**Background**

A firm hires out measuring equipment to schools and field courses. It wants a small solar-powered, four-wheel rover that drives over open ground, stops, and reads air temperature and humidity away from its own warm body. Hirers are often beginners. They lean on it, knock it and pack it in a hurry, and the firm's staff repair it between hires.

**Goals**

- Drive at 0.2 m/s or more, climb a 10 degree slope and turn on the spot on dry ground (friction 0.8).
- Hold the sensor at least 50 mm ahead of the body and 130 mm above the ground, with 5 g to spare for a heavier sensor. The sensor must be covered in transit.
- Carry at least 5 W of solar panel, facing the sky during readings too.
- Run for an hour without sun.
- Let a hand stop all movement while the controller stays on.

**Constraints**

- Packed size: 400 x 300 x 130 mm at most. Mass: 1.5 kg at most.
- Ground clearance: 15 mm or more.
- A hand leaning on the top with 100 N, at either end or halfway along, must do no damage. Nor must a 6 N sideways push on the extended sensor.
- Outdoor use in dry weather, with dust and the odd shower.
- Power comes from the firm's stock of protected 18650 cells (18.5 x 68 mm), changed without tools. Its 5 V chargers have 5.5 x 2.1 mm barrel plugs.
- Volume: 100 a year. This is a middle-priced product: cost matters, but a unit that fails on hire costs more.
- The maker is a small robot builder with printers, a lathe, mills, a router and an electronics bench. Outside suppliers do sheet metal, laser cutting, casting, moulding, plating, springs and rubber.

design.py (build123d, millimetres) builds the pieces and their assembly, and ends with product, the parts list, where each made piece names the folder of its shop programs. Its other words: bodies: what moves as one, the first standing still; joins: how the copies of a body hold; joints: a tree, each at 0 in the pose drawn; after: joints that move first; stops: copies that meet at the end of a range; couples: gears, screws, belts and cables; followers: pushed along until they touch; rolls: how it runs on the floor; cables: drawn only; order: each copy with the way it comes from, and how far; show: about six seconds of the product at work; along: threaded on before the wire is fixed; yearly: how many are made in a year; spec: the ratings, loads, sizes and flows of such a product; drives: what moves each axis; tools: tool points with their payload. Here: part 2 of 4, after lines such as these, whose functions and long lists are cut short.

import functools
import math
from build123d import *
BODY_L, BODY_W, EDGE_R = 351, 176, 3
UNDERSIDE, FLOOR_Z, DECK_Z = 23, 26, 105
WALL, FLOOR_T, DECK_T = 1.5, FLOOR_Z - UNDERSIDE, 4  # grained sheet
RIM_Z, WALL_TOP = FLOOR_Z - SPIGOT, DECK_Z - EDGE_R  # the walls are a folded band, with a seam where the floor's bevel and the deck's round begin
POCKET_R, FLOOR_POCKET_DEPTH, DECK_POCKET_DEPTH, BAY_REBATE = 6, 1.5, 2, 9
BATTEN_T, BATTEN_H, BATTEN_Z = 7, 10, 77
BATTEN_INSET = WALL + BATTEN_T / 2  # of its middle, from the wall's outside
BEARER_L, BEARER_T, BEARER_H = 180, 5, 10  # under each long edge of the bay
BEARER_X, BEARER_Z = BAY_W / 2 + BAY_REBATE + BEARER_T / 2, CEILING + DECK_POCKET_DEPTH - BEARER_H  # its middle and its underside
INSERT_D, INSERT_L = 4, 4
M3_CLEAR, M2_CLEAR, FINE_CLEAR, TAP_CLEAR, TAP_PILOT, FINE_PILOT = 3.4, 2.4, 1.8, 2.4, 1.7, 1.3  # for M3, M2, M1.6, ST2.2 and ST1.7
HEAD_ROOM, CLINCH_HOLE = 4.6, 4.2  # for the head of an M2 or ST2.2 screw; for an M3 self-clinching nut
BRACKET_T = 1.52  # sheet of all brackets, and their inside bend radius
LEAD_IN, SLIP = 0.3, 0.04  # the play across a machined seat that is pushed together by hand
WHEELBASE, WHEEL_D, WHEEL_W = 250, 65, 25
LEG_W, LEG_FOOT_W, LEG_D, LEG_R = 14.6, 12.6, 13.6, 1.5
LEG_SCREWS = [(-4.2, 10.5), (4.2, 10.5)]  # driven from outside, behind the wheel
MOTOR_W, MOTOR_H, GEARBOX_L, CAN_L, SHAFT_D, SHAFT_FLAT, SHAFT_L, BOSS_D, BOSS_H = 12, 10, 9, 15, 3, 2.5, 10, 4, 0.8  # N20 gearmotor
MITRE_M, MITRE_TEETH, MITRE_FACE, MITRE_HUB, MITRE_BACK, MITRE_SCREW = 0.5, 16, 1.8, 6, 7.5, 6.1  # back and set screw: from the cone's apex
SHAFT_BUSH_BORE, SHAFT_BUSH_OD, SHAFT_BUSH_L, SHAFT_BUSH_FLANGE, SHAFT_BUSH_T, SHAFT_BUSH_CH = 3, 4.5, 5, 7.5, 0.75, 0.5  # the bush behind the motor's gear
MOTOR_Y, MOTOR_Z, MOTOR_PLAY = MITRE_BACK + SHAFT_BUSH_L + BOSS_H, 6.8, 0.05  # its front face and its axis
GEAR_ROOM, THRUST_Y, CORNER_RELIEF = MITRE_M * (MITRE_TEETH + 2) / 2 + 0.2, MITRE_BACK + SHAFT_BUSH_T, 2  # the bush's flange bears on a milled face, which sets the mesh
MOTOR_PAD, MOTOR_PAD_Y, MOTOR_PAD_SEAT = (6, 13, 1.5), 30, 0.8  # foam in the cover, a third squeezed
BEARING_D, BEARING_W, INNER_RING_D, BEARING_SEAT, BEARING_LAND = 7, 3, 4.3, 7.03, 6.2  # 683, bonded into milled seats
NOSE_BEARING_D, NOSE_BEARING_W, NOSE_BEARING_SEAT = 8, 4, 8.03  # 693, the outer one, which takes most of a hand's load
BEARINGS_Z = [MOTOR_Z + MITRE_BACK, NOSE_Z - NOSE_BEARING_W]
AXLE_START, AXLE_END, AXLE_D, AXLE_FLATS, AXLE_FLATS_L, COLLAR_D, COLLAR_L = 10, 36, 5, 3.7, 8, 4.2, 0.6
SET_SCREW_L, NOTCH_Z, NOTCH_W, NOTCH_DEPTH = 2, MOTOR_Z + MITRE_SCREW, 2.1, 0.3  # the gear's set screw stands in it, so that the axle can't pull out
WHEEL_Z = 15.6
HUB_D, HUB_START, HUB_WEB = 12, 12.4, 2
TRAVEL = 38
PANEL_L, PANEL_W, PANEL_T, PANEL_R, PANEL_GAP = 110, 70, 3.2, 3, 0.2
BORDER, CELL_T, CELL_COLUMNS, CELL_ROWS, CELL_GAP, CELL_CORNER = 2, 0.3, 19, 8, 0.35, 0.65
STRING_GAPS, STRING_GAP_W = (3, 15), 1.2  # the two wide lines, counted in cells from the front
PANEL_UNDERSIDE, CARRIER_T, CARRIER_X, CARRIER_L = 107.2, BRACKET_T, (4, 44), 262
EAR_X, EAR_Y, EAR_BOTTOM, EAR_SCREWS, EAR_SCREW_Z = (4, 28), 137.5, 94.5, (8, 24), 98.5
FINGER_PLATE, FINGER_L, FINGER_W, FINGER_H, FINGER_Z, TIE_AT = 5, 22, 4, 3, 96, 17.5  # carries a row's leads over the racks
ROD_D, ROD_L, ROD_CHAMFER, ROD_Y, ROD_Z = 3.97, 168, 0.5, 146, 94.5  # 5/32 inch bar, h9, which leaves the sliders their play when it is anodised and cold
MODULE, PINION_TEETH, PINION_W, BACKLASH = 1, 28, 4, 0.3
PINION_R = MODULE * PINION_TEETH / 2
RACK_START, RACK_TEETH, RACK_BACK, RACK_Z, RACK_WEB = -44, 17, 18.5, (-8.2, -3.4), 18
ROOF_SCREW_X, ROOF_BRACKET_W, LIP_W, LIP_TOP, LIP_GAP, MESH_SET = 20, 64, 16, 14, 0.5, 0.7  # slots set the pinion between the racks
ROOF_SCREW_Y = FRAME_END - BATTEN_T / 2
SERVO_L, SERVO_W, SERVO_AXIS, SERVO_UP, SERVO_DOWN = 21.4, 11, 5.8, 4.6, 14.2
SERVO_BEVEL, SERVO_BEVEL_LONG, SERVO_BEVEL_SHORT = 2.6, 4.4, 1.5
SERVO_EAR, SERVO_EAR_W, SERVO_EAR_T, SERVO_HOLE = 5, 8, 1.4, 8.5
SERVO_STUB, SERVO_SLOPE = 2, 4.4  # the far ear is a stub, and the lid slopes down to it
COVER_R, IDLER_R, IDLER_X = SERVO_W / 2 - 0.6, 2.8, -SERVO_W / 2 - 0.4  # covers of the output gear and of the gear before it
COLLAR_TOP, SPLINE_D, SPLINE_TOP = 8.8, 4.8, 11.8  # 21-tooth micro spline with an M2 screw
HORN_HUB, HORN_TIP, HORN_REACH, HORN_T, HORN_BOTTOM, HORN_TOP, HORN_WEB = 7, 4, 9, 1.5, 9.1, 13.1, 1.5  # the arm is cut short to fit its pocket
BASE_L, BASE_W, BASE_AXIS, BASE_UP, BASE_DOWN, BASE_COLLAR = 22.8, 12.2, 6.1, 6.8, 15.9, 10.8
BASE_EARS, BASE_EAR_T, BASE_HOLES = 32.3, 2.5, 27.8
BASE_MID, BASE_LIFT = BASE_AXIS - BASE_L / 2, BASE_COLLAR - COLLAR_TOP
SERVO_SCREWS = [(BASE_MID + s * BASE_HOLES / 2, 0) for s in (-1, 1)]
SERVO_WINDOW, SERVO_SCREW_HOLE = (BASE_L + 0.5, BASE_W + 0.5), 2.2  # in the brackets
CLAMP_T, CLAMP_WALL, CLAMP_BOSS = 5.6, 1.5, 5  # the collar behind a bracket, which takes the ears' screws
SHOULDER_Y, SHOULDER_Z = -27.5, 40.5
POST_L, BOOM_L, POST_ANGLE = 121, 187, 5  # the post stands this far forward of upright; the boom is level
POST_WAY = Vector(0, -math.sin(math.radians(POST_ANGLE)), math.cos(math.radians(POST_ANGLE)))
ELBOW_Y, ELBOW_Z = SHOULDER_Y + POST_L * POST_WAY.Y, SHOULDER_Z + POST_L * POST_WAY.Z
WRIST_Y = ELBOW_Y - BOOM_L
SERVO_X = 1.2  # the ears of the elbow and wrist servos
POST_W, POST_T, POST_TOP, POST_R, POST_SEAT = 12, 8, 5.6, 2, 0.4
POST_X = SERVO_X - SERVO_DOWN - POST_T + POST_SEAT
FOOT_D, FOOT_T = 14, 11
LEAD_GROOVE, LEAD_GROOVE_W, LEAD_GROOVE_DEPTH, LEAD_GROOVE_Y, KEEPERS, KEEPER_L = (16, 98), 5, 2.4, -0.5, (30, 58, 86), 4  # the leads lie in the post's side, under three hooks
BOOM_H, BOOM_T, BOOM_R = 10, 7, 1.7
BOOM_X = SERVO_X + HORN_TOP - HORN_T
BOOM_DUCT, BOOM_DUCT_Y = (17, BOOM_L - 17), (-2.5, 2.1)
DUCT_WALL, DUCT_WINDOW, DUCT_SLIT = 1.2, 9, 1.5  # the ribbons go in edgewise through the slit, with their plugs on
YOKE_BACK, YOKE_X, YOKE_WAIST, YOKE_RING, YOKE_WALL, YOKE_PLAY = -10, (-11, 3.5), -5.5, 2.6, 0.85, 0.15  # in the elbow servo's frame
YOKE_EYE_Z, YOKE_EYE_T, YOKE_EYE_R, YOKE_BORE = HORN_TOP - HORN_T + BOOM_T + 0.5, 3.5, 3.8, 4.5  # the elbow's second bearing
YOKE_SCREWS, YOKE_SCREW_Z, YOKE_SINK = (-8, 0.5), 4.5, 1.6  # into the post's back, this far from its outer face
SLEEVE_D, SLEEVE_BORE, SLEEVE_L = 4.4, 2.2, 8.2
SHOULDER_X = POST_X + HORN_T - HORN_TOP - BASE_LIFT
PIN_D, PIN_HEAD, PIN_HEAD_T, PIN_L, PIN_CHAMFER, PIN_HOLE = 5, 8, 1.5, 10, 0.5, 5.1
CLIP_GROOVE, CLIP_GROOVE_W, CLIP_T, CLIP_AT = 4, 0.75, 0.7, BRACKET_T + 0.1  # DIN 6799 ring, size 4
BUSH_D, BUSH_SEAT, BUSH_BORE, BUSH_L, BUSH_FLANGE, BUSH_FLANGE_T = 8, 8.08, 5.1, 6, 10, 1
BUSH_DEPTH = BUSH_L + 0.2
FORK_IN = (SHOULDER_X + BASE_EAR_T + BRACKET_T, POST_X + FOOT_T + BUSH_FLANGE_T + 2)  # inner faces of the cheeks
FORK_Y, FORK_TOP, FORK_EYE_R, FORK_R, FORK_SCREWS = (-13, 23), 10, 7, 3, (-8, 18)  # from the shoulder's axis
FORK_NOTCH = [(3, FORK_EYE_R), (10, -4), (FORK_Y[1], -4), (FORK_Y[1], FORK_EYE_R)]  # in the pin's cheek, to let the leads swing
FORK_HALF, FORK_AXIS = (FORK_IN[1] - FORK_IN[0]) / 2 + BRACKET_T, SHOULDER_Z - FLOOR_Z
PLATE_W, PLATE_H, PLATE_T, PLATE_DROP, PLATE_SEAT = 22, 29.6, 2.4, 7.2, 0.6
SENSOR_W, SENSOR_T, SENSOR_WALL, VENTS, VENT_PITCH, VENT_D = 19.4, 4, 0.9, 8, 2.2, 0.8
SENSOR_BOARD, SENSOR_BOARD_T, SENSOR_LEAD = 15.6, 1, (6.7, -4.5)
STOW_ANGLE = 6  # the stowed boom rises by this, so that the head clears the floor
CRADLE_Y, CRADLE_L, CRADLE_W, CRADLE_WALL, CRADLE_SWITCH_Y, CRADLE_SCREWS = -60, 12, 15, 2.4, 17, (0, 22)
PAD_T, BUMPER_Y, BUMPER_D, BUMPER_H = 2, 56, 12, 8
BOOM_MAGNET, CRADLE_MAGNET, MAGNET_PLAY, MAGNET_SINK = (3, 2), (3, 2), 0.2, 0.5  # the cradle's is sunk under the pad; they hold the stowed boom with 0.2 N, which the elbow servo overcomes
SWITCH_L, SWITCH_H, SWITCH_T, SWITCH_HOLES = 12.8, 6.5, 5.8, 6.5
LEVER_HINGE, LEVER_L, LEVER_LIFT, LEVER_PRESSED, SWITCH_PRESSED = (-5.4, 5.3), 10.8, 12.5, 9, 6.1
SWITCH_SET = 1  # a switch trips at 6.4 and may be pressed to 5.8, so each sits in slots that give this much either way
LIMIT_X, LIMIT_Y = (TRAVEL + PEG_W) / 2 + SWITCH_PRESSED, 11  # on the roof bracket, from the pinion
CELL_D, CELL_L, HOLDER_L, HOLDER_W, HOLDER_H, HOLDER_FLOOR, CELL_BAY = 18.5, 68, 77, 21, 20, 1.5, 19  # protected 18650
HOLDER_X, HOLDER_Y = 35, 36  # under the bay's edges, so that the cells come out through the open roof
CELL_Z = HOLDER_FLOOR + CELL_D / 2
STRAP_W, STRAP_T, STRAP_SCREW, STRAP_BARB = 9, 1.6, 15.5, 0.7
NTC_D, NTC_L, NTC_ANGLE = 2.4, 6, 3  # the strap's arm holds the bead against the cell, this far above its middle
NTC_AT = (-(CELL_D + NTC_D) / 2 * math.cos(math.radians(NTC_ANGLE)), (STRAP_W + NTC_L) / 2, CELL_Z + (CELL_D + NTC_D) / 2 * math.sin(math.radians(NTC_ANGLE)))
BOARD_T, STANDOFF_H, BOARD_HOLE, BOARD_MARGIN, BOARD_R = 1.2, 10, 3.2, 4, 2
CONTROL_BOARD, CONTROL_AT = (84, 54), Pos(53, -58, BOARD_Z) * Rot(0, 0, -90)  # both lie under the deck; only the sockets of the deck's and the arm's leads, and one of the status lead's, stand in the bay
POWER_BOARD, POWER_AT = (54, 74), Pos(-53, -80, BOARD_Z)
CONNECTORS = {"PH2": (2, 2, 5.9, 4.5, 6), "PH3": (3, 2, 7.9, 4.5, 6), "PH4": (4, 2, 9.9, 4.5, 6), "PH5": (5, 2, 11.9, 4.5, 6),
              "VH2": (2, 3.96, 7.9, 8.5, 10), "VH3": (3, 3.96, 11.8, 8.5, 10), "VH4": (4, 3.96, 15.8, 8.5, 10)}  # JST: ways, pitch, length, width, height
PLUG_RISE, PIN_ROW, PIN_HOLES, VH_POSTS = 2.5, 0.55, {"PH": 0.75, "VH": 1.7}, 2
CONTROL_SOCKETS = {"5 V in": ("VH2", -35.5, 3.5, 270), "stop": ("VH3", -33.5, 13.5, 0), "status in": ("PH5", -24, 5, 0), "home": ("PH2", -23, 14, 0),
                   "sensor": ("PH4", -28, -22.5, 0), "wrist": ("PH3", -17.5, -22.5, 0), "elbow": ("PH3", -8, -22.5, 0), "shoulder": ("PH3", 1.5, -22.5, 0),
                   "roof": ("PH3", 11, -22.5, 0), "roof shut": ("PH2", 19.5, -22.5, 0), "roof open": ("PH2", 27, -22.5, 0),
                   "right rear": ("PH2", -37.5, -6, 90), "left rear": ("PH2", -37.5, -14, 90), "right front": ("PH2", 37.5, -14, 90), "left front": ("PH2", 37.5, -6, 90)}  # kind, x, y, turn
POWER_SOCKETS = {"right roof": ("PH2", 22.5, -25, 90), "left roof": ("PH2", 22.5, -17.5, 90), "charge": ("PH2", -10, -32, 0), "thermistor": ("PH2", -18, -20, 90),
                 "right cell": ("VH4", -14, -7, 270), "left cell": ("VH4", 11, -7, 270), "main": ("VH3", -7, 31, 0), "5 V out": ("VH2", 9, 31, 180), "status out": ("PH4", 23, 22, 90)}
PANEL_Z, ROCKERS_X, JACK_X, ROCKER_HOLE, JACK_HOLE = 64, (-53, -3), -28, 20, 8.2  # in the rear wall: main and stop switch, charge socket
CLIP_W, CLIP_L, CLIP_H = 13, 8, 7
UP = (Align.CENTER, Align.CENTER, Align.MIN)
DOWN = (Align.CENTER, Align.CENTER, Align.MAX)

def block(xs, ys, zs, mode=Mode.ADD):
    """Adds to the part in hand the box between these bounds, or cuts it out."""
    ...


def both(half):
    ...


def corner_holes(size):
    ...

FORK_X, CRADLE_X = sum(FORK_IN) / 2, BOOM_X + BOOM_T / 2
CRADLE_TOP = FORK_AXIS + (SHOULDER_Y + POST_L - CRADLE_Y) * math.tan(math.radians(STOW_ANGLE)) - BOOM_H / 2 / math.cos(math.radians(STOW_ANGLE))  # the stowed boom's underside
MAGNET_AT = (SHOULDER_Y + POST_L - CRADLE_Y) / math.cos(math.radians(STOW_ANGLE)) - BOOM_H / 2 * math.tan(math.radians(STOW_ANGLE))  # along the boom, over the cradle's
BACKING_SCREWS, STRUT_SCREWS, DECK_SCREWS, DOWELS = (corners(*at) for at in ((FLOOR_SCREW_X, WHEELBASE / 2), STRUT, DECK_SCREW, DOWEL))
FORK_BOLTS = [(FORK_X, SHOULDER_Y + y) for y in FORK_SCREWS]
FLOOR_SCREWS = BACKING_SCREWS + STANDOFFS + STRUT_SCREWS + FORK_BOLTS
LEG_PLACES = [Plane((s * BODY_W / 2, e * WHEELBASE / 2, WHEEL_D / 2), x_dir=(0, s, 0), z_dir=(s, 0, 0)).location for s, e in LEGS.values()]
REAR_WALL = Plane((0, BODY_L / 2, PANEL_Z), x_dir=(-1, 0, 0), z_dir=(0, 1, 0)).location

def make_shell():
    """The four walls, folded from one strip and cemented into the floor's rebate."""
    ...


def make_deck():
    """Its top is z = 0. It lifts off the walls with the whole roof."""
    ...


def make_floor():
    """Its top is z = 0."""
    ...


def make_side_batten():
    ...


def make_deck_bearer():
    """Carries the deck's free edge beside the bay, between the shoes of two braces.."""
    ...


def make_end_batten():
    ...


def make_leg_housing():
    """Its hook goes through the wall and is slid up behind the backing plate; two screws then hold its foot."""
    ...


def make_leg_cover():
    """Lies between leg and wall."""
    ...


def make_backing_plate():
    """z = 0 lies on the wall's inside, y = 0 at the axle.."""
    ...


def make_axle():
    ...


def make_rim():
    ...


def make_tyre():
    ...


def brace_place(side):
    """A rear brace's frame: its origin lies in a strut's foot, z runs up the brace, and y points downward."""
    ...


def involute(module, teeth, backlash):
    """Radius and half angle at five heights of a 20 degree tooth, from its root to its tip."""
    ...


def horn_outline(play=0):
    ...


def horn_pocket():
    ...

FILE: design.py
def make_pinion():
    """Its origin is the top of the horn, which lies in its underside."""
    flank = [Vector(r * math.cos(a), r * math.sin(a)) for r, a in involute(MODULE, PINION_TEETH, BACKLASH)]
    with BuildSketch() as tooth:
        with BuildLine():
            Spline(*flank)
            Spline(*[(p.X, -p.Y) for p in flank])
            Line(flank[-1], (flank[-1].X, -flank[-1].Y))
            Line(flank[0], (flank[0].X, -flank[0].Y))
        make_face()
    with BuildPart() as pinion:
        with BuildSketch(Plane.XY.offset(PINION_W - HORN_T)):
            Circle(PINION_R - 1.25 * MODULE + 0.01)
            with PolarLocations(0, PINION_TEETH):
                add(tooth.sketch)
        extrude(amount=-PINION_W)
        extrude(horn_pocket(), amount=-HORN_T, mode=Mode.SUBTRACT)
        with Locations((0, 0, PINION_W - HORN_T)):
            CounterBoreHole(M2_CLEAR / 2, HEAD_ROOM / 2, PINION_W - HORN_T - HORN_WEB)
    return pinion.part


def switch_slots():
    """For a lever switch's two screws, in the switch's own frame."""
    with BuildSketch() as slots:
        with GridLocations(SWITCH_HOLES, 0, 2, 1):
            SlotCenterToCenter(2 * SWITCH_SET, FINE_CLEAR, rotation=90)
    return slots.sketch


def roof_bracket_plan(lip_end):
    """The bracket from above, with its lip running out to y = lip_end."""
    screws, wing = ROD_Y - ROOF_SCREW_Y, LIMIT_Y + SWITCH_HOLES / 2 + 2.6
    side = [(ROOF_SCREW_X + 4, screws - 3.5), (ROOF_SCREW_X + 4, -2), (ROOF_BRACKET_W / 2, 4), (ROOF_BRACKET_W / 2, wing), (LIMIT_X - 4.5, wing), (LIMIT_X - 4.5, LIMIT_Y),
            (LIP_W / 2, LIMIT_Y), (LIP_W / 2, lip_end)]
    with BuildSketch() as plan:
        Polygon(*side, *[(-x, y) for x, y in reversed(side)], align=None)
        fillet([v for v in plan.vertices() if v.Y < lip_end - 1], 2)
        with Locations((-BASE_MID, 0)):
            Rectangle(*SERVO_WINDOW, mode=Mode.SUBTRACT)
        with Locations(*[(x, screws) for x in both(ROOF_SCREW_X)]):
            SlotCenterToCenter(2 * MESH_SET, TAP_CLEAR, rotation=90, mode=Mode.SUBTRACT)
        with Locations(*[Location((x, LIMIT_Y), 90) for x in both(LIMIT_X)]):
            add(switch_slots(), mode=Mode.SUBTRACT)
    return plan.sketch


def make_roof_bracket():
    """Its top is z = 0. The roof servo hangs under it, the limit switches lie on it, and its lip backs the inner rack."""
    lip = RACK_BACK + LIP_GAP + BRACKET_T
    with BuildPart() as bracket:
        with BuildSketch(Plane.YZ):
            with BuildLine():
                FilletPolyline((-30, -BRACKET_T), (lip, -BRACKET_T), (lip, LIP_TOP), radius=2 * BRACKET_T)
                offset(amount=BRACKET_T, side=Side.LEFT)
            make_face()
        extrude(amount=ROOF_BRACKET_W, both=True)
        extrude(roof_bracket_plan(lip + 2), amount=20, both=True, mode=Mode.INTERSECT)
        with Locations(*[(-x, y) for x, y in SERVO_SCREWS]):
            Hole(SERVO_SCREW_HOLE / 2)
    return bracket.part


# Arm: x runs along each link from its root joint, z along the joints' axes

def make_post():
    with BuildPart() as post:
        block((0, POST_L + POST_TOP), both(POST_W / 2), (0, POST_T))
        fillet(post.edges() - post.edges().group_by(Axis.X)[0], POST_R)
        Cylinder(FOOT_D / 2, FOOT_T, align=UP)
        block([POST_L + x for x in YOKE_X], (-POST_W / 2, 0), (1, POST_T))  # square seat of the yoke
        extrude(horn_pocket(), amount=HORN_T, mode=Mode.SUBTRACT)
        with Locations((0, 0, FOOT_T)):
            CounterBoreHole(M2_CLEAR / 2, HEAD_ROOM / 2, FOOT_T - HORN_T - HORN_WEB)
            CounterSinkHole(BUSH_D / 2, BUSH_D / 2 + LEAD_IN, BUSH_DEPTH, 90)
        with BuildSketch(Plane.XZ.offset(-LEAD_GROOVE_Y)):
            (start, end), bed = LEAD_GROOVE, POST_T - LEAD_GROOVE_DEPTH
            Polygon((start, POST_T), (start + 6, bed), (end - 6, bed), (end, POST_T), align=None)
        extrude(amount=LEAD_GROOVE_W / 2, both=True, mode=Mode.SUBTRACT)
        edge = LEAD_GROOVE_Y - LEAD_GROOVE_W / 2
        for x in KEEPERS:
            block((x, x + KEEPER_L), (edge - 1, edge), (POST_T - 1, POST_T + 2))
            block((x, x + KEEPER_L), (edge, edge + LEAD_GROOVE_W - 1), (POST_T + 1.1, POST_T + 2))
        block((POST_L + SERVO_AXIS - SERVO_L + SERVO_BEVEL_SHORT - 0.4, POST_L + SERVO_AXIS - SERVO_BEVEL_LONG + 0.8), both(POST_W / 2),
              (POST_T - POST_SEAT, POST_T), Mode.SUBTRACT)  # seat of the elbow servo's base
        with Locations(*[Location((POST_L + x, -POST_W / 2, YOKE_SCREW_Z), (90, 0, 0)) for x in YOKE_SCREWS]):
            CounterSinkHole(TAP_PILOT / 2, TAP_CLEAR / 2, POST_W - 2.5, 90)
    return post.part


def make_elbow_yoke():
    """In the elbow servo's frame. Screwed to the post's back, it shuts the servo in between its ring and the post's seat, and carries the boom's outer bearing."""
    post, front, end = POST_X - SERVO_X, -SERVO_W / 2 - 0.1, YOKE_EYE_Z + YOKE_EYE_T
    with BuildPart() as yoke:
        with BuildSketch(Plane.XZ.offset(-front)):  # the back
            Polygon((YOKE_X[1], post + 1), (YOKE_X[1], end), (YOKE_WAIST, end), (YOKE_WAIST, HORN_TOP), (YOKE_X[0], SERVO_UP + YOKE_RING), (YOKE_X[0], post + 1), align=None)
        extrude(amount=front - YOKE_BACK)
        chamfer(yoke.edges().filter_by(Axis.X).group_by(Axis.Z)[0].sort_by(Axis.Y)[0], 1.2)
        block(both(SERVO_L), (-POST_W / 2, 0), (post, post + POST_T + 0.3), Mode.SUBTRACT)
        with BuildSketch(Plane.XY.offset(SERVO_UP)):  # the ring
            Circle(COVER_R + YOKE_PLAY + YOKE_WALL)
            with Locations((IDLER_X, 0)):
                Circle(IDLER_R + YOKE_PLAY + 1.6 * YOKE_WALL)
            Polygon((YOKE_X[0] + 1, front - 1), (YOKE_X[1], front - 1), (YOKE_X[1], 0), (IDLER_X, 4.3), (YOKE_X[0] + 1, 0), align=None)
            Circle(COVER_R + YOKE_PLAY, mode=Mode.SUBTRACT)
            with Locations((IDLER_X, 0)):
                Circle(IDLER_R + YOKE_PLAY, mode=Mode.SUBTRACT)
        extrude(amount=YOKE_RING)
        with BuildSketch(Plane.XY.offset(YOKE_EYE_Z)):  # the eye
            Circle(YOKE_EYE_R)
            Polygon((-YOKE_EYE_R, 0), (YOKE_WAIST, front), (YOKE_X[1], front), (YOKE_X[1], 0), align=None)
        extrude(amount=YOKE_EYE_T)
        with Locations((0, 0, end)):
            CounterSinkHole(YOKE_BORE / 2, YOKE_BORE / 2 + LEAD_IN, YOKE_EYE_T, 90)
        with Locations(*[Location((x, YOKE_BACK, post + YOKE_SCREW_Z), (90, 0, 0)) for x in YOKE_SCREWS]):
            CounterBoreHole(TAP_CLEAR / 2, HEAD_ROOM / 2, YOKE_SINK, 5)
    return yoke.part


def make_elbow_sleeve():
    """Clamped in the boom by the elbow's screw."""
    with BuildPart() as sleeve:
        Cylinder(SLEEVE_D / 2, SLEEVE_L, align=UP)
        chamfer(sleeve.edges().group_by(Axis.Z)[0], LEAD_IN)
        Hole(SLEEVE_BORE / 2)
    return sleeve.part


def make_boom():
    """Its underside is +y."""
    (start, end), middle = BOOM_DUCT, sum(BOOM_DUCT_Y) / 2
    with BuildPart() as boom:
        with BuildSketch():
            with Locations((BOOM_L / 2, 0)):
                SlotCenterToCenter(BOOM_L, BOOM_H)
        extrude(amount=BOOM_T)
        fillet(boom.edges().group_by(Axis.Z)[0] + boom.edges().group_by(Axis.Z)[-1], BOOM_R)
        with BuildSketch():
            with Locations(Location(), Location((BOOM_L, 0), 180)):
                add(horn_pocket())
            Rectangle(BOOM_H, HORN_HUB + 0.2, align=(Align.MAX, Align.CENTER))  # open at the elbow, where the boom slides onto its horn inside the yoke
        extrude(amount=HORN_T, mode=Mode.SUBTRACT)
        for x, d in ((0, SLEEVE_D + SLIP), (BOOM_L, HEAD_ROOM)):
            with Locations((x, 0, BOOM_T)):
                CounterBoreHole(M2_CLEAR / 2, d / 2, BOOM_T - HORN_T - HORN_WEB)
        block(BOOM_DUCT, BOOM_DUCT_Y, (DUCT_WALL, BOOM_T - DUCT_WALL), Mode.SUBTRACT)
        block(BOOM_DUCT, (middle - DUCT_SLIT / 2, middle + DUCT_SLIT / 2), (DUCT_WALL, BOOM_T), Mode.SUBTRACT)
        block((start, start + DUCT_WINDOW), BOOM_DUCT_Y, (DUCT_WALL, BOOM_T), Mode.SUBTRACT)  # the leads come out here
        block((end - 7, end), BOOM_DUCT_Y, (0, DUCT_WALL), Mode.SUBTRACT)  # and go in here
        block((end - DUCT_SLIT, end), (0, BOOM_H), (0, BOOM_T), Mode.SUBTRACT)  # the slit runs on round the underside to that window
        with Locations(Location((MAGNET_AT, BOOM_H / 2, BOOM_T / 2), (-90, 0, 0))):
            Hole((BOOM_MAGNET[0] + MAGNET_PLAY) / 2, BOOM_MAGNET[1])
    return boom.part


def make_shoulder_fork():
    """Its origin lies on the floor, under the shoulder's axis and midway between the cheeks.."""
    half, axis = FORK_HALF, FORK_AXIS
    with BuildPart() as fork:
        with BuildSketch(Plane.XZ.offset(-FORK_Y[1])):
            with BuildLine():
                FilletPolyline((-half, axis + FORK_TOP), (-half, 0), (half, 0), (half, axis + FORK_EYE_R), radius=2 * BRACKET_T)
                offset(amount=BRACKET_T, side=Side.LEFT)
            make_face()
        extrude(amount=FORK_Y[1] - FORK_Y[0])
        fillet(fork.edges().filter_by(Axis.X).group_by(Axis.Z)[-1], FORK_R)
        with BuildSketch(Plane.YZ):
            with Locations((0, axis)):
                Polygon(*FORK_NOTCH, align=None)
                Circle(PIN_HOLE / 2)
        extrude(amount=2 * half, mode=Mode.SUBTRACT)
        with BuildSketch(Plane.YZ):
            with Locations((-BASE_MID, axis)):
                Rectangle(*SERVO_WINDOW)
            with Locations(*[(-x, axis) for x, _ in SERVO_SCREWS]):
                Circle(SERVO_SCREW_HOLE / 2)
        extrude(amount=-2 * half, mode=Mode.SUBTRACT)
        with Locations(*[(0, y) for y in FORK_SCREWS]):
            Hole(CLINCH_HOLE / 2)
    return fork.part


def make_servo_collar():
    """Lies round a servo's top, behind its bracket, and takes the screws of both ears.."""
    with BuildPart() as collar:
        with BuildSketch():
            with Locations((BASE_MID, 0)):
                RectangleRounded(*[size + 2 * CLAMP_WALL for size in SERVO_WINDOW], CLAMP_WALL)
                SlotCenterToCenter(BASE_HOLES, CLAMP_BOSS)
                Rectangle(*SERVO_WINDOW, mode=Mode.SUBTRACT)
            with Locations(*SERVO_SCREWS):
                Circle(FINE_PILOT / 2, mode=Mode.SUBTRACT)
        extrude(amount=CLAMP_T)
    return collar.part


def make_pivot_pin():
    """The head bears on z = 0.."""
    r, groove = PIN_D / 2, -CLIP_AT
    with BuildPart() as pin:
        with BuildSketch(Plane.XZ):
            Polygon((0, -PIN_L), (r - PIN_CHAMFER, -PIN_L), (r, PIN_CHAMFER - PIN_L), (r, groove - CLIP_GROOVE_W), (CLIP_GROOVE / 2, groove - CLIP_GROOVE_W), (CLIP_GROOVE / 2, groove), (r, groove),
                    (r, 0), (PIN_HEAD / 2, 0), (PIN_HEAD / 2, PIN_HEAD_T), (0, PIN_HEAD_T), align=None)
        revolve(axis=Axis.Z)
    return pin.part


def make_pivot_bush():
    """The flange bears on z = 0.."""
    r, bore = BUSH_SEAT / 2, BUSH_BORE / 2
    with BuildPart() as bush:
        with BuildSketch(Plane.XZ):
            Polygon((bore, -BUSH_L), (r - LEAD_IN, -BUSH_L), (r, LEAD_IN - BUSH_L), (r, 0), (BUSH_FLANGE / 2, 0), (BUSH_FLANGE / 2, BUSH_FLANGE_T), (bore, BUSH_FLANGE_T), align=None)
        revolve(axis=Axis.Z)
    return bush.part


def make_sensor_plate():
    """Its front is z = 0; y is up."""
    with BuildPart() as plate:
        Box(PLATE_W, PLATE_H, PLATE_T, align=DOWN)
        fillet(plate.edges(), 0.9)
        with BuildSketch():  # this rim locates the board inside it and the cover outside it
            Rectangle(SENSOR_W - 2 * SENSOR_WALL - 0.2, SENSOR_W - 2 * SENSOR_WALL - 0.2)
            Rectangle(SENSOR_BOARD + 0.2, SENSOR_BOARD + 0.2, mode=Mode.SUBTRACT)
        extrude(amount=0.8)
        block((-PLATE_W / 2, SERVO_X + SERVO_UP + 0.1), (PLATE_DROP + SERVO_AXIS - SERVO_L - 0.1, PLATE_DROP + SERVO_AXIS + 0.1),
              (-PLATE_T, PLATE_SEAT - PLATE_T), Mode.SUBTRACT)  # seat of the wrist servo
        with BuildSketch():
            with Locations(SENSOR_LEAD):
                SlotOverall(6.6, 2.2, rotation=90)  # for the lead
        extrude(amount=-PLATE_T, mode=Mode.SUBTRACT)
    return plate.part


def make_sensor_cover():
    with BuildPart() as cover:
        Box(SENSOR_W, SENSOR_W, SENSOR_T, align=UP)
        Box(SENSOR_W - 2 * SENSOR_WALL, SENSOR_W - 2 * SENSOR_WALL, SENSOR_T - SENSOR_WALL, align=UP, mode=Mode.SUBTRACT)
        with GridLocations(VENT_PITCH, VENT_PITCH, VENTS, VENTS):
            Hole(VENT_D / 2)
    return cover.part


# The cradle's frame: its origin lies on the floor under the stowed boom, its y runs toward the elbow
UNDER_BOOM = Pos(0, 0, CRADLE_TOP) * Rot(-STOW_ANGLE, 0, 0)
HOME_SWITCH = UNDER_BOOM * Plane((-SWITCH_T / 2, CRADLE_SWITCH_Y, -SWITCH_PRESSED), x_dir=(0, 1, 0), z_dir=(1, 0, 0)).location


def make_cradle():
    """Takes the stowed boom between two horns, holds it by a magnet, and carries the home switch.."""
    half, gap = CRADLE_W / 2, BOOM_T / 2 + 1.2
    with BuildPart() as cradle:
        with BuildSketch(Plane.XZ):
            Polygon((-half, 0), (half, 0), (half, CRADLE_TOP + 5), (half - 1, CRADLE_TOP + 5), (gap, CRADLE_TOP + 1), (-gap, CRADLE_TOP + 1),
                    (1 - half, CRADLE_TOP + 5), (-half, CRADLE_TOP + 5), align=None)
            with Locations((0, (CRADLE_TOP + 2) / 2)):
                RectangleRounded(CRADLE_W - 4, CRADLE_TOP - 14, 2, mode=Mode.SUBTRACT)
        extrude(amount=CRADLE_L / 2, both=True)
        with Locations(UNDER_BOOM * Pos(0, 0, -PAD_T)):
            Box(2 * gap, 2 * CRADLE_L, 10, align=UP, mode=Mode.SUBTRACT)
            Hole((CRADLE_MAGNET[0] + MAGNET_PLAY) / 2, CRADLE_MAGNET[1] + MAGNET_SINK)
        end = CRADLE_SWITCH_Y + SWITCH_L / 2 + 2
        block(both(half), (0, end), (0, 2))
        block((-SWITCH_T / 2 - CRADLE_WALL, -SWITCH_T / 2), (CRADLE_L / 2 - 1, end), (0, CRADLE_TOP - 4))
        with Locations((0, CRADLE_SCREWS[1])):
            Cylinder(3, 8, align=UP)
        with Locations(*[(0, y) for y in CRADLE_SCREWS]):
            Cylinder(TAP_PILOT / 2, 9, align=UP, mode=Mode.SUBTRACT)
        with BuildSketch(Plane(HOME_SWITCH)):
            add(switch_slots())
        extrude(amount=-CRADLE_WALL, mode=Mode.SUBTRACT)
    return cradle.part


def make_cradle_pad():
    with BuildPart() as pad:
        with BuildSketch():
            RectangleRounded(BOOM_T + 2, CRADLE_L - 1, 1)
        extrude(amount=PAD_T)
    return pad.part


def make_cell_strap():
    """Its tongue lies in the floor under a holder; its arm snaps over the cell, and holds the thermistor against it."""
    inside, barb = -HOLDER_W / 2 - 0.2, STRAP_BARB - CELL_D / 2
    outside, catch, base = inside - STRAP_T, CELL_Z + math.sqrt((CELL_D / 2) ** 2 - barb ** 2), -FLOOR_POCKET_DEPTH
    with BuildPart() as strap:
        with BuildSketch(Plane.XZ):
            Polygon((0, base), (0, 0), (inside, 0), (inside, CELL_Z + 0.5), (barb, catch), (barb, catch + 0.6), (inside, catch + 4), (outside, catch + 4), (outside, 0),
                    (-STRAP_SCREW, 0), (-STRAP_SCREW, base), align=None)
        extrude(amount=STRAP_W / 2, both=True)
        with Locations((-STRAP_SCREW, 0, base)):
            Cylinder(2.5, 8.5, align=UP)
            Hole(TAP_PILOT / 2)
        with Locations(Location(NTC_AT, (-90, 0, 0))):
            with Locations((-0.6, 0, NTC_L / 2)):
                Box(NTC_D + 0.6, NTC_D + 2, NTC_L + 2, align=DOWN)
            Cylinder(NTC_D / 2 + 0.1, NTC_L, mode=Mode.SUBTRACT)
        block((inside, 0), both(HOLDER_L / 4), (0, NTC_AT[2]), Mode.SUBTRACT)  # room for the holder's side
        with Locations(Location((0, 0, CELL_Z), (90, 0, 0))):
            Hole(CELL_D / 2)
    return strap.part


def bare_board(size, sockets):
    with BuildPart() as board:
        with BuildSketch():
            RectangleRounded(*size, BOARD_R)
            with Locations(*corner_holes(size)):
                Circle(BOARD_HOLE / 2, mode=Mode.SUBTRACT)
            for kind, x, y, turn in sockets.values():
                ways, pitch = CONNECTORS[kind][:2]
                posts = VH_POSTS if kind[:2] == "VH" else ways
                with Locations(Location((x, y), turn) * Pos(0, PIN_ROW)):
                    with GridLocations(pitch * (ways - 1) / (posts - 1), 0, posts, 1):
                        Circle(PIN_HOLES[kind[:2]] / 2, mode=Mode.SUBTRACT)
        extrude(amount=BOARD_T)
    return board.part


def make_control_board():
    return bare_board(CONTROL_BOARD, CONTROL_SOCKETS)


def make_power_board():
    return bare_board(POWER_BOARD, POWER_SOCKETS)


def make_sensor_board():
    with BuildPart() as board:
        Box(SENSOR_BOARD, SENSOR_BOARD, SENSOR_BOARD_T, align=UP)
    return board.part


# Bought units

def make_panel_base():
    with BuildPart() as base:
        with BuildSketch():
            RectangleRounded(PANEL_W - PANEL_GAP, PANEL_L - PANEL_GAP, PANEL_R)
        extrude(amount=PANEL_T)
        fillet(base.edges().group_by(Axis.Z)[-1], 1.4)
        fillet(base.edges().group_by(Axis.Z)[0], 0.8)
        with BuildSketch(Plane.XY.offset(PANEL_T)):
            RectangleRounded(PANEL_W - 2 * BORDER, PANEL_L - 2 * BORDER, 1)
        extrude(amount=-CELL_T, mode=Mode.SUBTRACT)
    return base.part


def make_panel_cells():
    with BuildPart() as cells:
        with BuildSketch(Plane.XY.offset(PANEL_T)):
            RectangleRounded(PANEL_W - 2 * BORDER, PANEL_L - 2 * BORDER, 1)
        extrude(amount=-CELL_T)
    return cells.part


def make_panel_grid():
    """The bright web between the cells, whose corners are cropped."""
    wide, long = PANEL_W - 2 * BORDER, PANEL_L - 2 * BORDER
    extra = STRING_GAP_W - CELL_GAP
    dx, dy = (wide - 2 * CELL_GAP) / CELL_ROWS, (long - 2 * CELL_GAP - 2 * extra) / CELL_COLUMNS
    with BuildSketch() as cell:
        Rectangle(dx - CELL_GAP, dy - CELL_GAP)
        chamfer(cell.vertices(), CELL_CORNER)
    with BuildSketch() as field:
        RectangleRounded(wide, long, 1)
    places = [Pos((i - (CELL_ROWS - 1) / 2) * dx, (k - (CELL_COLUMNS - 1) / 2) * dy + (sum(k >= gap for gap in STRING_GAPS) - 1) * extra)
              for i in range(CELL_ROWS) for k in range(CELL_COLUMNS)]
    with BuildPart() as grid:
        extrude(Pos(0, 0, PANEL_T) * Face(field.wire(), [place * cell.wire() for place in places]), amount=0.1, clean=False)
    return grid.part


def make_gearmotor():
    """N20; its gearbox's front is z = 0."""
    with BuildPart() as motor:
        Box(MOTOR_W, MOTOR_H, 1.5, align=DOWN)
        with Locations((0, 0, 1 - GEARBOX_L)):
            Box(MOTOR_W, MOTOR_H, 1, align=DOWN)
        with Locations(*[(s * (MOTOR_W / 2 - 1.1), s * (1.1 - MOTOR_H / 2), -0.5) for s in (-1, 1)]):
            Cylinder(1, GEARBOX_L - 1, align=DOWN)  # posts between the plates
        with Locations((-1.8, -1.8, 0.8 - GEARBOX_L)):
            Cylinder(2.9, 3.2, align=UP)  # the middle gears
        Cylinder(BOSS_D / 2, BOSS_H, align=UP)
        Cylinder(SHAFT_D / 2 + 0.03, 4, mode=Mode.SUBTRACT)
        with BuildSketch(Plane.XY.offset(-GEARBOX_L)):
            Circle(MOTOR_W / 2)
            Rectangle(MOTOR_W + 1, MOTOR_H, mode=Mode.INTERSECT)
        extrude(amount=-CAN_L)
        with Locations((0, 0, -GEARBOX_L - CAN_L)):
            Cylinder(2.5, 1, align=DOWN)
            with Locations((-4, 0), (4, 0)):
                Box(0.4, 1.8, 3, align=DOWN)  # terminals
    return motor.part


def make_gearmotor_shaft():
    with BuildPart() as shaft:
        with Locations((0, 0, -4.5)):
            Cylinder(SHAFT_D / 2, SHAFT_L + 4.5, align=UP)
            Cylinder(3.5, 2.8, align=UP)  # the last gear
        block(both(SHAFT_D), (SHAFT_FLAT - SHAFT_D / 2, SHAFT_D), (1, SHAFT_L), Mode.SUBTRACT)
    return shaft.part


def make_mitre_gear():
    """The pitch cone's apex is the origin. The teeth have the form of a spur gear's on the back cone."""
    cos = math.cos(math.radians(45))
    r = MITRE_M * MITRE_TEETH / 2
    toe = 1 - MITRE_FACE * cos / r
    side = [(rho * cos, a / cos, 2 * r - rho * cos) for rho, a in involute(MITRE_M, MITRE_TEETH / cos, 0.08)]
    heel = [Vector(rho, s * rho * math.tan(a), z) for s in (1, -1) for rho, a, z in side[::s]]
    root_r, root_z = side[0][0] + 0.03, side[0][2]
    with BuildPart() as gear:
        with BuildSketch(Plane.XZ):
            Polygon((0, toe * root_z), (toe * root_r, toe * root_z), (root_r, root_z), (MITRE_HUB / 2, root_z + root_r - MITRE_HUB / 2),
                    (MITRE_HUB / 2, MITRE_BACK - 0.25), (COLLAR_D / 2, MITRE_BACK - 0.25), (COLLAR_D / 2, MITRE_BACK), (0, MITRE_BACK), align=None)
        revolve(axis=Axis.Z)
        tooth = Solid.make_loft([Wire.make_polygon([p * k for p in heel]) for k in (toe + 0.01, 0.99)], ruled=True)
        with PolarLocations(0, MITRE_TEETH):
            add(tooth)
        with BuildSketch():
            Circle((SHAFT_D + SLIP) / 2)
            with Locations((0, SHAFT_FLAT - (SHAFT_D - SLIP) / 2)):
                Rectangle(SHAFT_D, SHAFT_D, align=(Align.CENTER, Align.MIN), mode=Mode.SUBTRACT)
        extrude(amount=MITRE_BACK, mode=Mode.SUBTRACT)
        with Locations(Location((0, 0, MITRE_SCREW), (-90, 0, 0))):
            Cylinder(1, MITRE_HUB / 2, align=UP, mode=Mode.SUBTRACT)  # M2, over the flat
    return gear.part


def ring(bore, outside, width):
    with BuildPart() as part:
        Cylinder(outside / 2, width, align=UP)
        Hole(bore / 2)
    return part.part


def make_inner_ring():
    return ring(SHAFT_D, INNER_RING_D, BEARING_W)


def make_outer_ring():
    return ring(INNER_RING_D + 0.3, BEARING_D, BEARING_W)


def make_nose_inner_ring():
    return ring(SHAFT_D, INNER_RING_D, NOSE_BEARING_W)


def make_nose_outer_ring():
    return ring(INNER_RING_D + 0.3, NOSE_BEARING_D, NOSE_BEARING_W)


def make_shaft_bush():
    """Its flange's underside is z = 0."""
    with BuildPart() as bush:
        with Locations((0, 0, SHAFT_BUSH_T - SHAFT_BUSH_L)):
            Cylinder(SHAFT_BUSH_OD / 2, SHAFT_BUSH_L, align=UP)
        chamfer(bush.edges().filter_by(GeomType.CIRCLE).sort_by(Axis.Z)[0], SHAFT_BUSH_CH, SHAFT_BUSH_CH * math.tan(math.radians(30)), reference=bush.faces().filter_by(GeomType.CYLINDER)[0])
        Cylinder(SHAFT_BUSH_FLANGE / 2, SHAFT_BUSH_T, align=UP)
        Cylinder(SHAFT_BUSH_BORE / 2, 3 * SHAFT_BUSH_L, mode=Mode.SUBTRACT)
        rims = bush.edges().filter_by(GeomType.CIRCLE)
        chamfer(rims.group_by(Axis.Z)[-1].sort_by(SortBy.RADIUS)[0], 0.3 * SHAFT_BUSH_T)
        fillet(rims.group_by(Axis.Z)[-1].sort_by(SortBy.RADIUS)[-1], 0.2 * SHAFT_BUSH_T)
    return bush.part


def make_set_screw():
    """ISO 4026 M2 x 2."""
    with BuildPart() as part:
        Cylinder(1, SET_SCREW_L, align=DOWN)
        chamfer(part.edges().group_by(Axis.Z)[0], 0.24)
        with BuildSketch():
            RegularPolygon(0.45, 6, major_radius=False)
        extrude(amount=-0.8, mode=Mode.SUBTRACT)
    return part.part


def make_motor_pad():
    with BuildPart() as pad:
        Box(*MOTOR_PAD, align=UP)
    return pad.part


def magnet(d, height):
    with BuildPart() as disc:
        Cylinder(d / 2, height, align=UP)
        chamfer(disc.edges().filter_by(GeomType.CIRCLE), 0.15)
    return disc.part


def make_arm_servo():
    far = SERVO_AXIS - SERVO_L
    with BuildPart() as case:
        with BuildSketch(Plane.XZ):
            Polygon((far + SERVO_SLOPE, SERVO_UP), (far, SERVO_EAR_T / 2), (far, SERVO_BEVEL - SERVO_DOWN), (far + SERVO_BEVEL_SHORT, -SERVO_DOWN),
                    (SERVO_AXIS - SERVO_BEVEL_LONG, -SERVO_DOWN), (SERVO_AXIS, SERVO_BEVEL - SERVO_DOWN), (SERVO_AXIS, SERVO_UP), align=None)
        extrude(amount=SERVO_W / 2, both=True)
        fillet(case.edges(), 0.5)
        with BuildSketch():
            with Locations((far - SERVO_STUB, 0)):
                RectangleRounded(SERVO_STUB + SERVO_L + SERVO_EAR, SERVO_EAR_W, 2.2, align=(Align.MIN, Align.CENTER))
            with Locations((SERVO_HOLE, 0)):
                Circle(1.05, mode=Mode.SUBTRACT)
        extrude(amount=SERVO_EAR_T)
        with BuildSketch(Plane.XY.offset(SERVO_UP)):
            Circle(COVER_R)
            with Locations((IDLER_X, 0)):
                Circle(IDLER_R)
        extrude(amount=COLLAR_TOP - SERVO_UP)
        with Locations((0, 0, COLLAR_TOP)):
            Hole(SPLINE_D / 2 + 0.05, 5)
    return case.part


def make_base_servo():
    """Shoulder and roof."""
    with BuildPart() as case:
        with BuildSketch(Plane.XY.offset(-BASE_DOWN)):
            with Locations((BASE_MID, 0)):
                RectangleRounded(BASE_L, BASE_W, 0.6)
        extrude(amount=BASE_DOWN + BASE_UP)
        with BuildSketch():
            with Locations((BASE_MID, 0)):
                RectangleRounded(BASE_EARS, BASE_W, 1)
            with Locations(*SERVO_SCREWS):
                Circle(1.05, mode=Mode.SUBTRACT)
        extrude(amount=BASE_EAR_T)
        with BuildSketch(Plane.XY.offset(BASE_UP)):  # covers of the output gear and of the gear before it
            Circle(BASE_W / 2 - 0.3)
            with Locations((-BASE_W / 2 - 0.5, 0)):
                Circle(2.8)
        extrude(amount=BASE_COLLAR - BASE_UP)
        with Locations((0, 0, BASE_COLLAR)):
            Hole(SPLINE_D / 2 + 0.05, 5)
    return case.part


def make_servo_output():
    with BuildPart() as output:
        with Locations((0, 0, SPLINE_TOP)):
            Cylinder(SPLINE_D / 2, SPLINE_TOP - COLLAR_TOP + 4.9, align=DOWN)
            with PolarLocations(SPLINE_D / 2, 21):
                Box(0.4, 0.3, SPLINE_TOP - HORN_BOTTOM, align=DOWN, mode=Mode.SUBTRACT)
            Hole(1, 4.5)
    return output.part


def make_servo_horn():
    with BuildPart() as horn:
        with BuildSketch(Plane.XY.offset(HORN_TOP)):
            add(horn_outline())
        extrude(amount=-HORN_T)
        with Locations((0, 0, HORN_BOTTOM)):
            Cylinder(HORN_HUB / 2, HORN_TOP - HORN_BOTTOM, align=UP)
            Cylinder(SPLINE_D / 2, SPLINE_TOP - HORN_BOTTOM, align=UP, mode=Mode.SUBTRACT)
            with PolarLocations(SPLINE_D / 2, 21):
                Box(0.36, 0.26, SPLINE_TOP - HORN_BOTTOM, align=UP)
        Hole(1.1)
    return horn.part


def make_limit_switch():
    with BuildPart() as case:
        block(both(SWITCH_L / 2), (-1.5, SWITCH_H - 1.5), (0, SWITCH_T))
        chamfer(case.edges().filter_by(Axis.Z), 0.4)
        with Locations(*[(x, 0) for x in both(SWITCH_HOLES / 2)]):
            Hole(1)
        with Locations((*LEVER_HINGE, SWITCH_T / 2)):
            Cylinder(0.65, 3.4, mode=Mode.SUBTRACT)
        with Locations(*[(x, -3.25, SWITCH_T / 2) for x in (-5.08, 0, 5.08)]):
            Box(0.5, 3.5, 1.2)  # terminals
    return case.part


def make_limit_lever():
    """Its hinge is the z axis."""
    with BuildPart() as lever:
        Cylinder(0.6, 3.2)
        block((0, LEVER_L), both(0.15), both(1.6))
    return lever.part


def make_cell():
    with BuildPart() as cell:
        Cylinder(CELL_D / 2, CELL_L - 1.2, align=UP)
        chamfer(cell.edges().filter_by(GeomType.CIRCLE), 0.4)
        Cylinder(3.3, CELL_L, align=UP)
    return cell.part


def make_cell_holder():
    with BuildPart() as tray:
        Box(HOLDER_W, HOLDER_L, HOLDER_H, align=UP)
        fillet(tray.edges().filter_by(Axis.Z), 1)
        block(both(CELL_BAY / 2), both(HOLDER_L / 2 - 1.5), (HOLDER_FLOOR, HOLDER_H), Mode.SUBTRACT)
        block(both(HOLDER_W), both(HOLDER_L / 4), (HOLDER_H / 2, HOLDER_H), Mode.SUBTRACT)  # room for fingers
        with Locations(Location((0, 0, CELL_Z), (90, 0, 0))):
            Hole(1)  # for the contacts' rivets
    return tray.part


def make_cell_contacts():
    end = HOLDER_L / 2 - 1.5
    with BuildPart() as contacts:
        with Locations(Location((0, end, CELL_Z), (90, 0, 0))):
            Box(14, 13, 0.4, align=UP)
            Cylinder(3, 1, align=UP)
        with Locations(Location((0, -end, CELL_Z), (-90, 0, 0))):
            Box(14, 13, 0.4, align=UP)
            Cone(5.5, 3.2, 2 * end - 1 - CELL_L + 0.3, align=UP)
            with Locations((0, 0, 0.4)):
                Cone(4.8, 2.6, 2 * end - 1 - CELL_L, align=UP, mode=Mode.SUBTRACT)
        for s in (-1, 1):
            block(both(1.5), (s * end, s * (end - 0.4)), (CELL_Z, HOLDER_H + 2))  # solder tags
            with Locations(Location((0, s * end, CELL_Z), (-s * 90, 0, 0))):  # rivets
                Cylinder(1, 1.5, align=UP)
                with Locations((0, 0, 1.5)):
                    Cylinder(2, 0.4, align=UP)
    return contacts.part


def make_thermistor():
    with BuildPart() as bead:
        Cylinder(NTC_D / 2, NTC_L)
        fillet(bead.edges().filter_by(GeomType.CIRCLE), 0.8)
    return bead.part


def socket(kind):
    """A JST top-entry socket; the slot in its wall is the key."""
    ways, pitch, long, wide, high = CONNECTORS[kind]
    with BuildPart() as body:
        Box(long, wide, high, align=UP)
        block(both(long / 2 - 0.5), both(wide / 2 - 0.5), (1.5, high), Mode.SUBTRACT)
        block(both(1), (-wide / 2, 0), (2, high), Mode.SUBTRACT)
    return body.part


def plug(kind):
    ways, pitch, long, wide, high = CONNECTORS[kind]
    with BuildPart() as body:
        block(both(long / 2 - 0.48), both(wide / 2 - 0.48), (1.5, high + PLUG_RISE))
        block(both(0.9), (-wide / 2, 0), (2.5, high + PLUG_RISE))
        block(both(long / 2), both(wide / 2), (high + PLUG_RISE - 0.8, high + PLUG_RISE))  # finger ledge
        with Locations((0, 0, high + PLUG_RISE)):
            with GridLocations(pitch, 0, ways, 1):
                Box(0.7 * pitch, 0.7 * pitch, 2, align=DOWN, mode=Mode.SUBTRACT)
    return body.part


def make_rocker_switch():
    """Snaps into a 20 mm hole; the panel's front is z = 0."""
    r = ROCKER_HOLE / 2 - 0.15
    with BuildPart() as body:
        Cylinder(11.5, 2, align=UP)
        fillet(body.edges().group_by(Axis.Z)[-1], 1)
        Cylinder(r, 14, align=DOWN)
        with BuildSketch(Plane.XZ):
            for s in (-1, 1):
                Polygon(*[(s * (r - 1), -WALL), (s * (r - 1), -13), (s * (r - 0.2), -13), (s * (r + 0.6), -WALL - 0.9), (s * (r + 0.15), -WALL)][::s], align=None)
        extrude(amount=2.5, both=True)  # sprung wings
        Sphere(8.5, mode=Mode.SUBTRACT)
        with Locations((0, -3.5, -14), (0, 3.5, -14)):
            Box(4.8, 0.8, 8, align=DOWN)  # terminals
    return body.part


def make_rocker():
    with BuildPart() as rocker:
        with BuildSketch(Plane.YZ):
            Polygon((-9, -4), (9, -4), (9, 3.4), (0, 1.8), (-9, 3.4), align=None)
        extrude(amount=9, both=True)
        Sphere(8.3, mode=Mode.INTERSECT)
    return rocker.part


def make_charge_socket():
    """Takes a 5.5 x 2.1 barrel plug; M8 x 1 neck."""
    with BuildPart() as body:
        Cylinder(5, 2, align=UP)
        Cylinder(4, 8, align=DOWN)
        Cylinder(3.25, 13, align=DOWN)
        with Locations((0, 0, 2)):
            Hole(2.9, 9)
        with Locations((0, 0, -7)):
            Cylinder(1, 8, align=UP)
    return body.part


def make_cable_clip():
    with BuildPart() as clip:
        with BuildSketch(Plane.XZ):
            RectangleRounded(CLIP_W, CLIP_H, 0.8, align=(Align.CENTER, Align.MIN))
            with Locations((0, CLIP_H / 2)):
                Rectangle(CLIP_W - 2, CLIP_H - 2, mode=Mode.SUBTRACT)
            with Locations((CLIP_W / 2, CLIP_H - 1.5)):
                Rectangle(3, 0.8, mode=Mode.SUBTRACT)
        extrude(amount=CLIP_L / 2, both=True)
    return clip.part


def make_cable_tie():
    """Drawn tight round a lead finger and the two leads on it."""
    with BuildPart() as tie:
        with BuildSketch(Plane.XZ):
            with Locations((0, 0.5)):
                RectangleRounded(FINGER_W + 2, FINGER_H + 3, 1)
                Rectangle(FINGER_W, FINGER_H + 1, mode=Mode.SUBTRACT)
        extrude(amount=1.25, both=True)
        with Locations((0, 0, -FINGER_H / 2 - 0.5)):
            Box(5, 4.7, 3.6, align=DOWN)  # the head
        with Locations((0, 0, -FINGER_H / 2 - 1)):
            Box(3, 3.1, 3.6, align=DOWN, mode=Mode.SUBTRACT)
    return tie.part


def make_bumper():
    with BuildPart() as foot:
        Cylinder(BUMPER_D / 2, BUMPER_H, align=DOWN)
        fillet(foot.edges().group_by(Axis.Z)[0], 1)
    return foot.part


def hexagon(flats, height, bore):
    with BuildPart() as part:
        with BuildSketch():
            RegularPolygon(flats / 2, 6, major_radius=False)
            Circle(bore / 2, mode=Mode.SUBTRACT)
        extrude(amount=height)
    return part.part


def make_clinch_nut():
    with BuildPart() as nut:
        Cylinder(3.15, 1.5, align=UP)
        Cylinder(CLINCH_HOLE / 2, 0.9, align=DOWN)
        Hole(1.5)
    return nut.part


def make_switch_screw():
    """ISO 4762 M1.6 x 10."""
    with BuildPart() as part:
        Cylinder(1.5, 1.6, align=UP)
        Cylinder(0.8, 10, align=DOWN)
        with BuildSketch(Plane.XY.offset(1.6)):
            RegularPolygon(0.75, 6, major_radius=False)
        extrude(amount=-0.8, mode=Mode.SUBTRACT)
    return part.part


def make_insert():
    with BuildPart() as insert:
        Cylinder(INSERT_D / 2, INSERT_L, align=DOWN)
        Hole(1.5)
    return insert.part


def make_pivot_clip():
    with BuildPart() as clip:
        with BuildSketch():
            Circle(4.5)
            Circle(CLIP_GROOVE / 2, mode=Mode.SUBTRACT)
            Polygon((0, -1.65), (5, -2.5), (5, 2.5), (0, 1.65), align=None, mode=Mode.SUBTRACT)
        extrude(amount=CLIP_T)
    return clip.part


def screw(d, length, head_d, head_h, point=False):
    with BuildPart() as part:
        Cylinder(head_d / 2, head_h, align=UP)
        fillet(part.edges().group_by(Axis.Z)[-1], 0.55 * head_h)
        with Locations((0, 0, head_h)):
            with PolarLocations(0, 2, angular_range=180):
                Box(head_d / 2, d / 4, head_h / 2, align=DOWN, mode=Mode.SUBTRACT)
        Cylinder(d / 2, length, align=DOWN)
        chamfer(part.edges().group_by(Axis.Z)[0], d * (0.4 if point else 0.12))
    return part.part


# Places

def across(x, y, z, way):
    """A frame whose z is the arm's axes (+x) and whose x points this way."""
    return Plane((x, y, z), x_dir=way, z_dir=(1, 0, 0)).location


def lever_place(switch, pressed=0):
    return switch * Pos(*LEVER_HINGE, SWITCH_T / 2) * Rot(0, 0, LEVER_LIFT - pressed)


def socket_places(sockets, at):
    return {name: (kind, at * Pos(x, y, BOARD_T) * Rot(0, 0, turn)) for name, (kind, x, y, turn) in sockets.items()}


FLIP, HALF_TURN = Rot(180, 0, 0), Rot(0, 0, 180)
UPWARD, FORWARD, REARWARD = (0, 0, 1), (0, -1, 0), (0, 1, 0)
MOTOR_PLACES = [leg * Pos(0, MOTOR_Y, MOTOR_Z) * Rot(90, 0, 0) for leg in LEG_PLACES]
AXLE_PLACES = [leg * HALF_TURN for leg in LEG_PLACES]  # the set screws face down, to their holes
WHEEL_PLACES = [axle * Pos(0, 0, WHEEL_Z) for axle in AXLE_PLACES]
MESH_TURN = 180 / MITRE_TEETH  # brings a gap of the motor's gear to a tooth of the axle's
GEAR_PLACES = [leg * Pos(0, 0, MOTOR_Z) * Rot(-90, 0, 0) * Rot(0, 0, 180 + MESH_TURN) for leg in LEG_PLACES] + [axle * Pos(0, 0, MOTOR_Z) for axle in AXLE_PLACES]
SET_SCREW_PLACES = [gear * Pos(0, SHAFT_FLAT - SHAFT_D / 2 + SET_SCREW_L - NOTCH_DEPTH * (k > 3), MITRE_SCREW) * Rot(-90, 0, 0) for k, gear in enumerate(GEAR_PLACES)]
ROW_PLACES = [HALF_TURN * Pos(TRAVEL, 0), Pos(TRAVEL, 0)]  # right, left
PANEL_PLACES = [Pos(s * (TRAVEL + PANEL_W / 2), k * PANEL_L, PANEL_UNDERSIDE) for s in (-1, 1) for k in (-1, 0, 1)]
RAIL_PLACES = [HALF_TURN * Pos(0, ROD_Y, ROD_Z), Pos(0, ROD_Y, ROD_Z)]  # front, rear
BRACE_PLACES = {brace: [HALF_TURN * brace_place(side), brace_place(side)] for brace, side in (("Left brace", 1), ("Right brace", -1))}  # front, rear
FINGER_PLACES = [Pos(s * (TRAVEL + sum(EAR_X) / 2), CARRIER_T - EAR_Y, FINGER_Z) for s in (-1, 1)]
ROOF_SERVO = Pos(0, -ROD_Y, BATTEN_Z - BRACKET_T - BASE_EAR_T) * HALF_TURN
SHOULDER_SERVO = across(SHOULDER_X, SHOULDER_Y, SHOULDER_Z, FORWARD)
ELBOW_SERVO, WRIST_SERVO = across(SERVO_X, ELBOW_Y, ELBOW_Z, POST_WAY), across(SERVO_X, WRIST_Y, ELBOW_Z, UPWARD)
HORN_PLACES = [across(SHOULDER_X + BASE_LIFT, SHOULDER_Y, SHOULDER_Z, POST_WAY), across(SERVO_X, ELBOW_Y, ELBOW_Z, FORWARD), across(SERVO_X, WRIST_Y, ELBOW_Z, REARWARD),
               ROOF_SERVO * Pos(0, 0, BASE_LIFT)]
BASE_SERVOS = [SHOULDER_SERVO, ROOF_SERVO]
POST, BOOM = across(POST_X, SHOULDER_Y, SHOULDER_Z, POST_WAY), across(BOOM_X, ELBOW_Y, ELBOW_Z, FORWARD)
PIVOT = across(FORK_IN[1] + BRACKET_T, SHOULDER_Y, SHOULDER_Z, (0, 0, -1))
HEAD = Plane((0, WRIST_Y - SERVO_W / 2 + PLATE_SEAT - PLATE_T, ELBOW_Z - PLATE_DROP), x_dir=(1, 0, 0), z_dir=FORWARD).location
CRADLE = Pos(CRADLE_X, CRADLE_Y, FLOOR_Z)
SLEEVE = BOOM * Pos(0, 0, HORN_T + HORN_WEB)
SWITCH_PLACES = [*[Plane((s * LIMIT_X, LIMIT_Y - ROD_Y, BATTEN_Z + SWITCH_T * (s < 0)), x_dir=REARWARD, z_dir=(0, 0, s)).location for s in (1, -1)], CRADLE * HOME_SWITCH]  # shut, open, home
SWITCH_BOLTS = [*[(Pos(x, LIMIT_Y - ROD_Y + y, BATTEN_Z - BRACKET_T) * FLIP, BRACKET_T) for x in (LIMIT_X, -LIMIT_X) for y in both(SWITCH_HOLES / 2)],
                *[(SWITCH_PLACES[2] * Pos(x, 0, SWITCH_T), CRADLE_WALL) for x in both(SWITCH_HOLES / 2)]]  # the head's place, and the wall that it clamps with the switch
CLINCH_PLACES = [Pos(*at, FLOOR_Z + BRACKET_T) for at in BACKING_SCREWS + FORK_BOLTS]
LEVER_PLACES = [lever_place(switch, pressed) for switch, pressed in zip(SWITCH_PLACES, (0, LEVER_PRESSED, 0))]
HOLDER_PLACES = [Pos(s * HOLDER_X, HOLDER_Y, FLOOR_Z) for s in (-1, 1)]
ROCKER_PLACES = [REAR_WALL * Pos(-x, 0) for x in ROCKERS_X]
JACK = REAR_WALL * Pos(-JACK_X, 0)
THERMISTOR = HOLDER_PLACES[0] * Pos(*NTC_AT) * Rot(-90, 0, 0)
SOCKETS = socket_places(CONTROL_SOCKETS, CONTROL_AT) | socket_places(POWER_SOCKETS, POWER_AT)


def sockets_of(kind):
    return [place for its_kind, place in SOCKETS.values() if its_kind == kind]


def copies(piece, places):
    return [place * piece for place in places]


if __name__ == "__main__":
    assembly = Compound(children=[
        Pos(0, 0, RIM_Z) * make_shell(),  # Shell-1
        Pos(0, 0, FLOOR_Z) * make_floor(),  # Floor-1
        Pos(0, 0, DECK_Z) * make_deck(),  # Deck-1
        *copies(make_side_batten(), [Pos(s * (BODY_W / 2 - BATTEN_INSET), 0, BATTEN_Z + BATTEN_H / 2) * Rot(0, 0, 90) for s in (-1, 1)]),  # Side batten
        *copies(make_deck_bearer(), [Pos(x, 0, BEARER_Z + BEARER_H / 2) * Rot(0, 0, 90) for x in both(BEARER_X)]),  # Deck bearer
        *copies(make_end_batten(), [Rot(0, 0, turn) * Pos(0, ROOF_SCREW_Y, BATTEN_Z + BATTEN_H / 2) for turn in (180, 0)]),  # End batten
        *copies(make_insert(), [Pos(*at, FLOOR_Z) * FLIP for at in STRUT_SCREWS]),  # Insert
        *copies(screw(3, 8, 5.7, 1.65), [Pos(*at, UNDERSIDE) * FLIP for at in FLOOR_SCREWS]),  # Floor screw
        *copies(make_clinch_nut(), CLINCH_PLACES),  # Clinch nut

        *copies(make_leg_housing(), LEG_PLACES),  # Leg housing
        *copies(make_leg_cover(), LEG_PLACES),  # Leg cover
        *copies(make_motor_pad(), [leg * Pos(0, MOTOR_PAD_Y, MOTOR_PAD_SEAT) for leg in LEG_PLACES]),  # Motor pad
        *copies(make_backing_plate(), [leg * Pos(0, 0, -WALL) for leg in LEG_PLACES]),  # Backing plate
        *copies(screw(2.2, 19, 4.2, 1.8, True), [leg * Pos(*at, LEG_D) for leg in LEG_PLACES for at in LEG_SCREWS]),  # Leg screw
        *copies(make_gearmotor(), MOTOR_PLACES),  # Gearmotor
        *copies(make_gearmotor_shaft(), [motor * Rot(0, 0, -MESH_TURN) for motor in MOTOR_PLACES]),  # Gearmotor shaft
        *copies(make_shaft_bush(), [gear * Pos(0, 0, THRUST_Y) * FLIP for gear in GEAR_PLACES[:4]]),  # Shaft bush
        *copies(make_mitre_gear(), GEAR_PLACES),  # Mitre gear

        *copies(make_set_screw(), SET_SCREW_PLACES),  # Set screw
        *copies(make_outer_ring(), [leg * Pos(0, 0, BEARINGS_Z[0]) for leg in LEG_PLACES]),  # Bearing outer ring
        *copies(make_inner_ring(), [leg * Pos(0, 0, BEARINGS_Z[0]) for leg in LEG_PLACES]),  # Bearing inner ring
        *copies(make_nose_outer_ring(), [leg * Pos(0, 0, BEARINGS_Z[1]) for leg in LEG_PLACES]),  # Nose bearing outer ring
        *copies(make_nose_inner_ring(), [leg * Pos(0, 0, BEARINGS_Z[1]) for leg in LEG_PLACES]),  # Nose bearing inner ring
        *copies(make_axle(), AXLE_PLACES),  # Axle
        *copies(make_rim(), WHEEL_PLACES),  # Rim
        *copies(make_tyre(), [wheel * Pos(0, 0, WHEEL_W / 2) for wheel in WHEEL_PLACES]),  # Tyre
        *copies(screw(2, 6, 4, 1.6), [axle * Pos(0, 0, AXLE_END + HUB_WEB) for axle in AXLE_PLACES]),  # Wheel screw
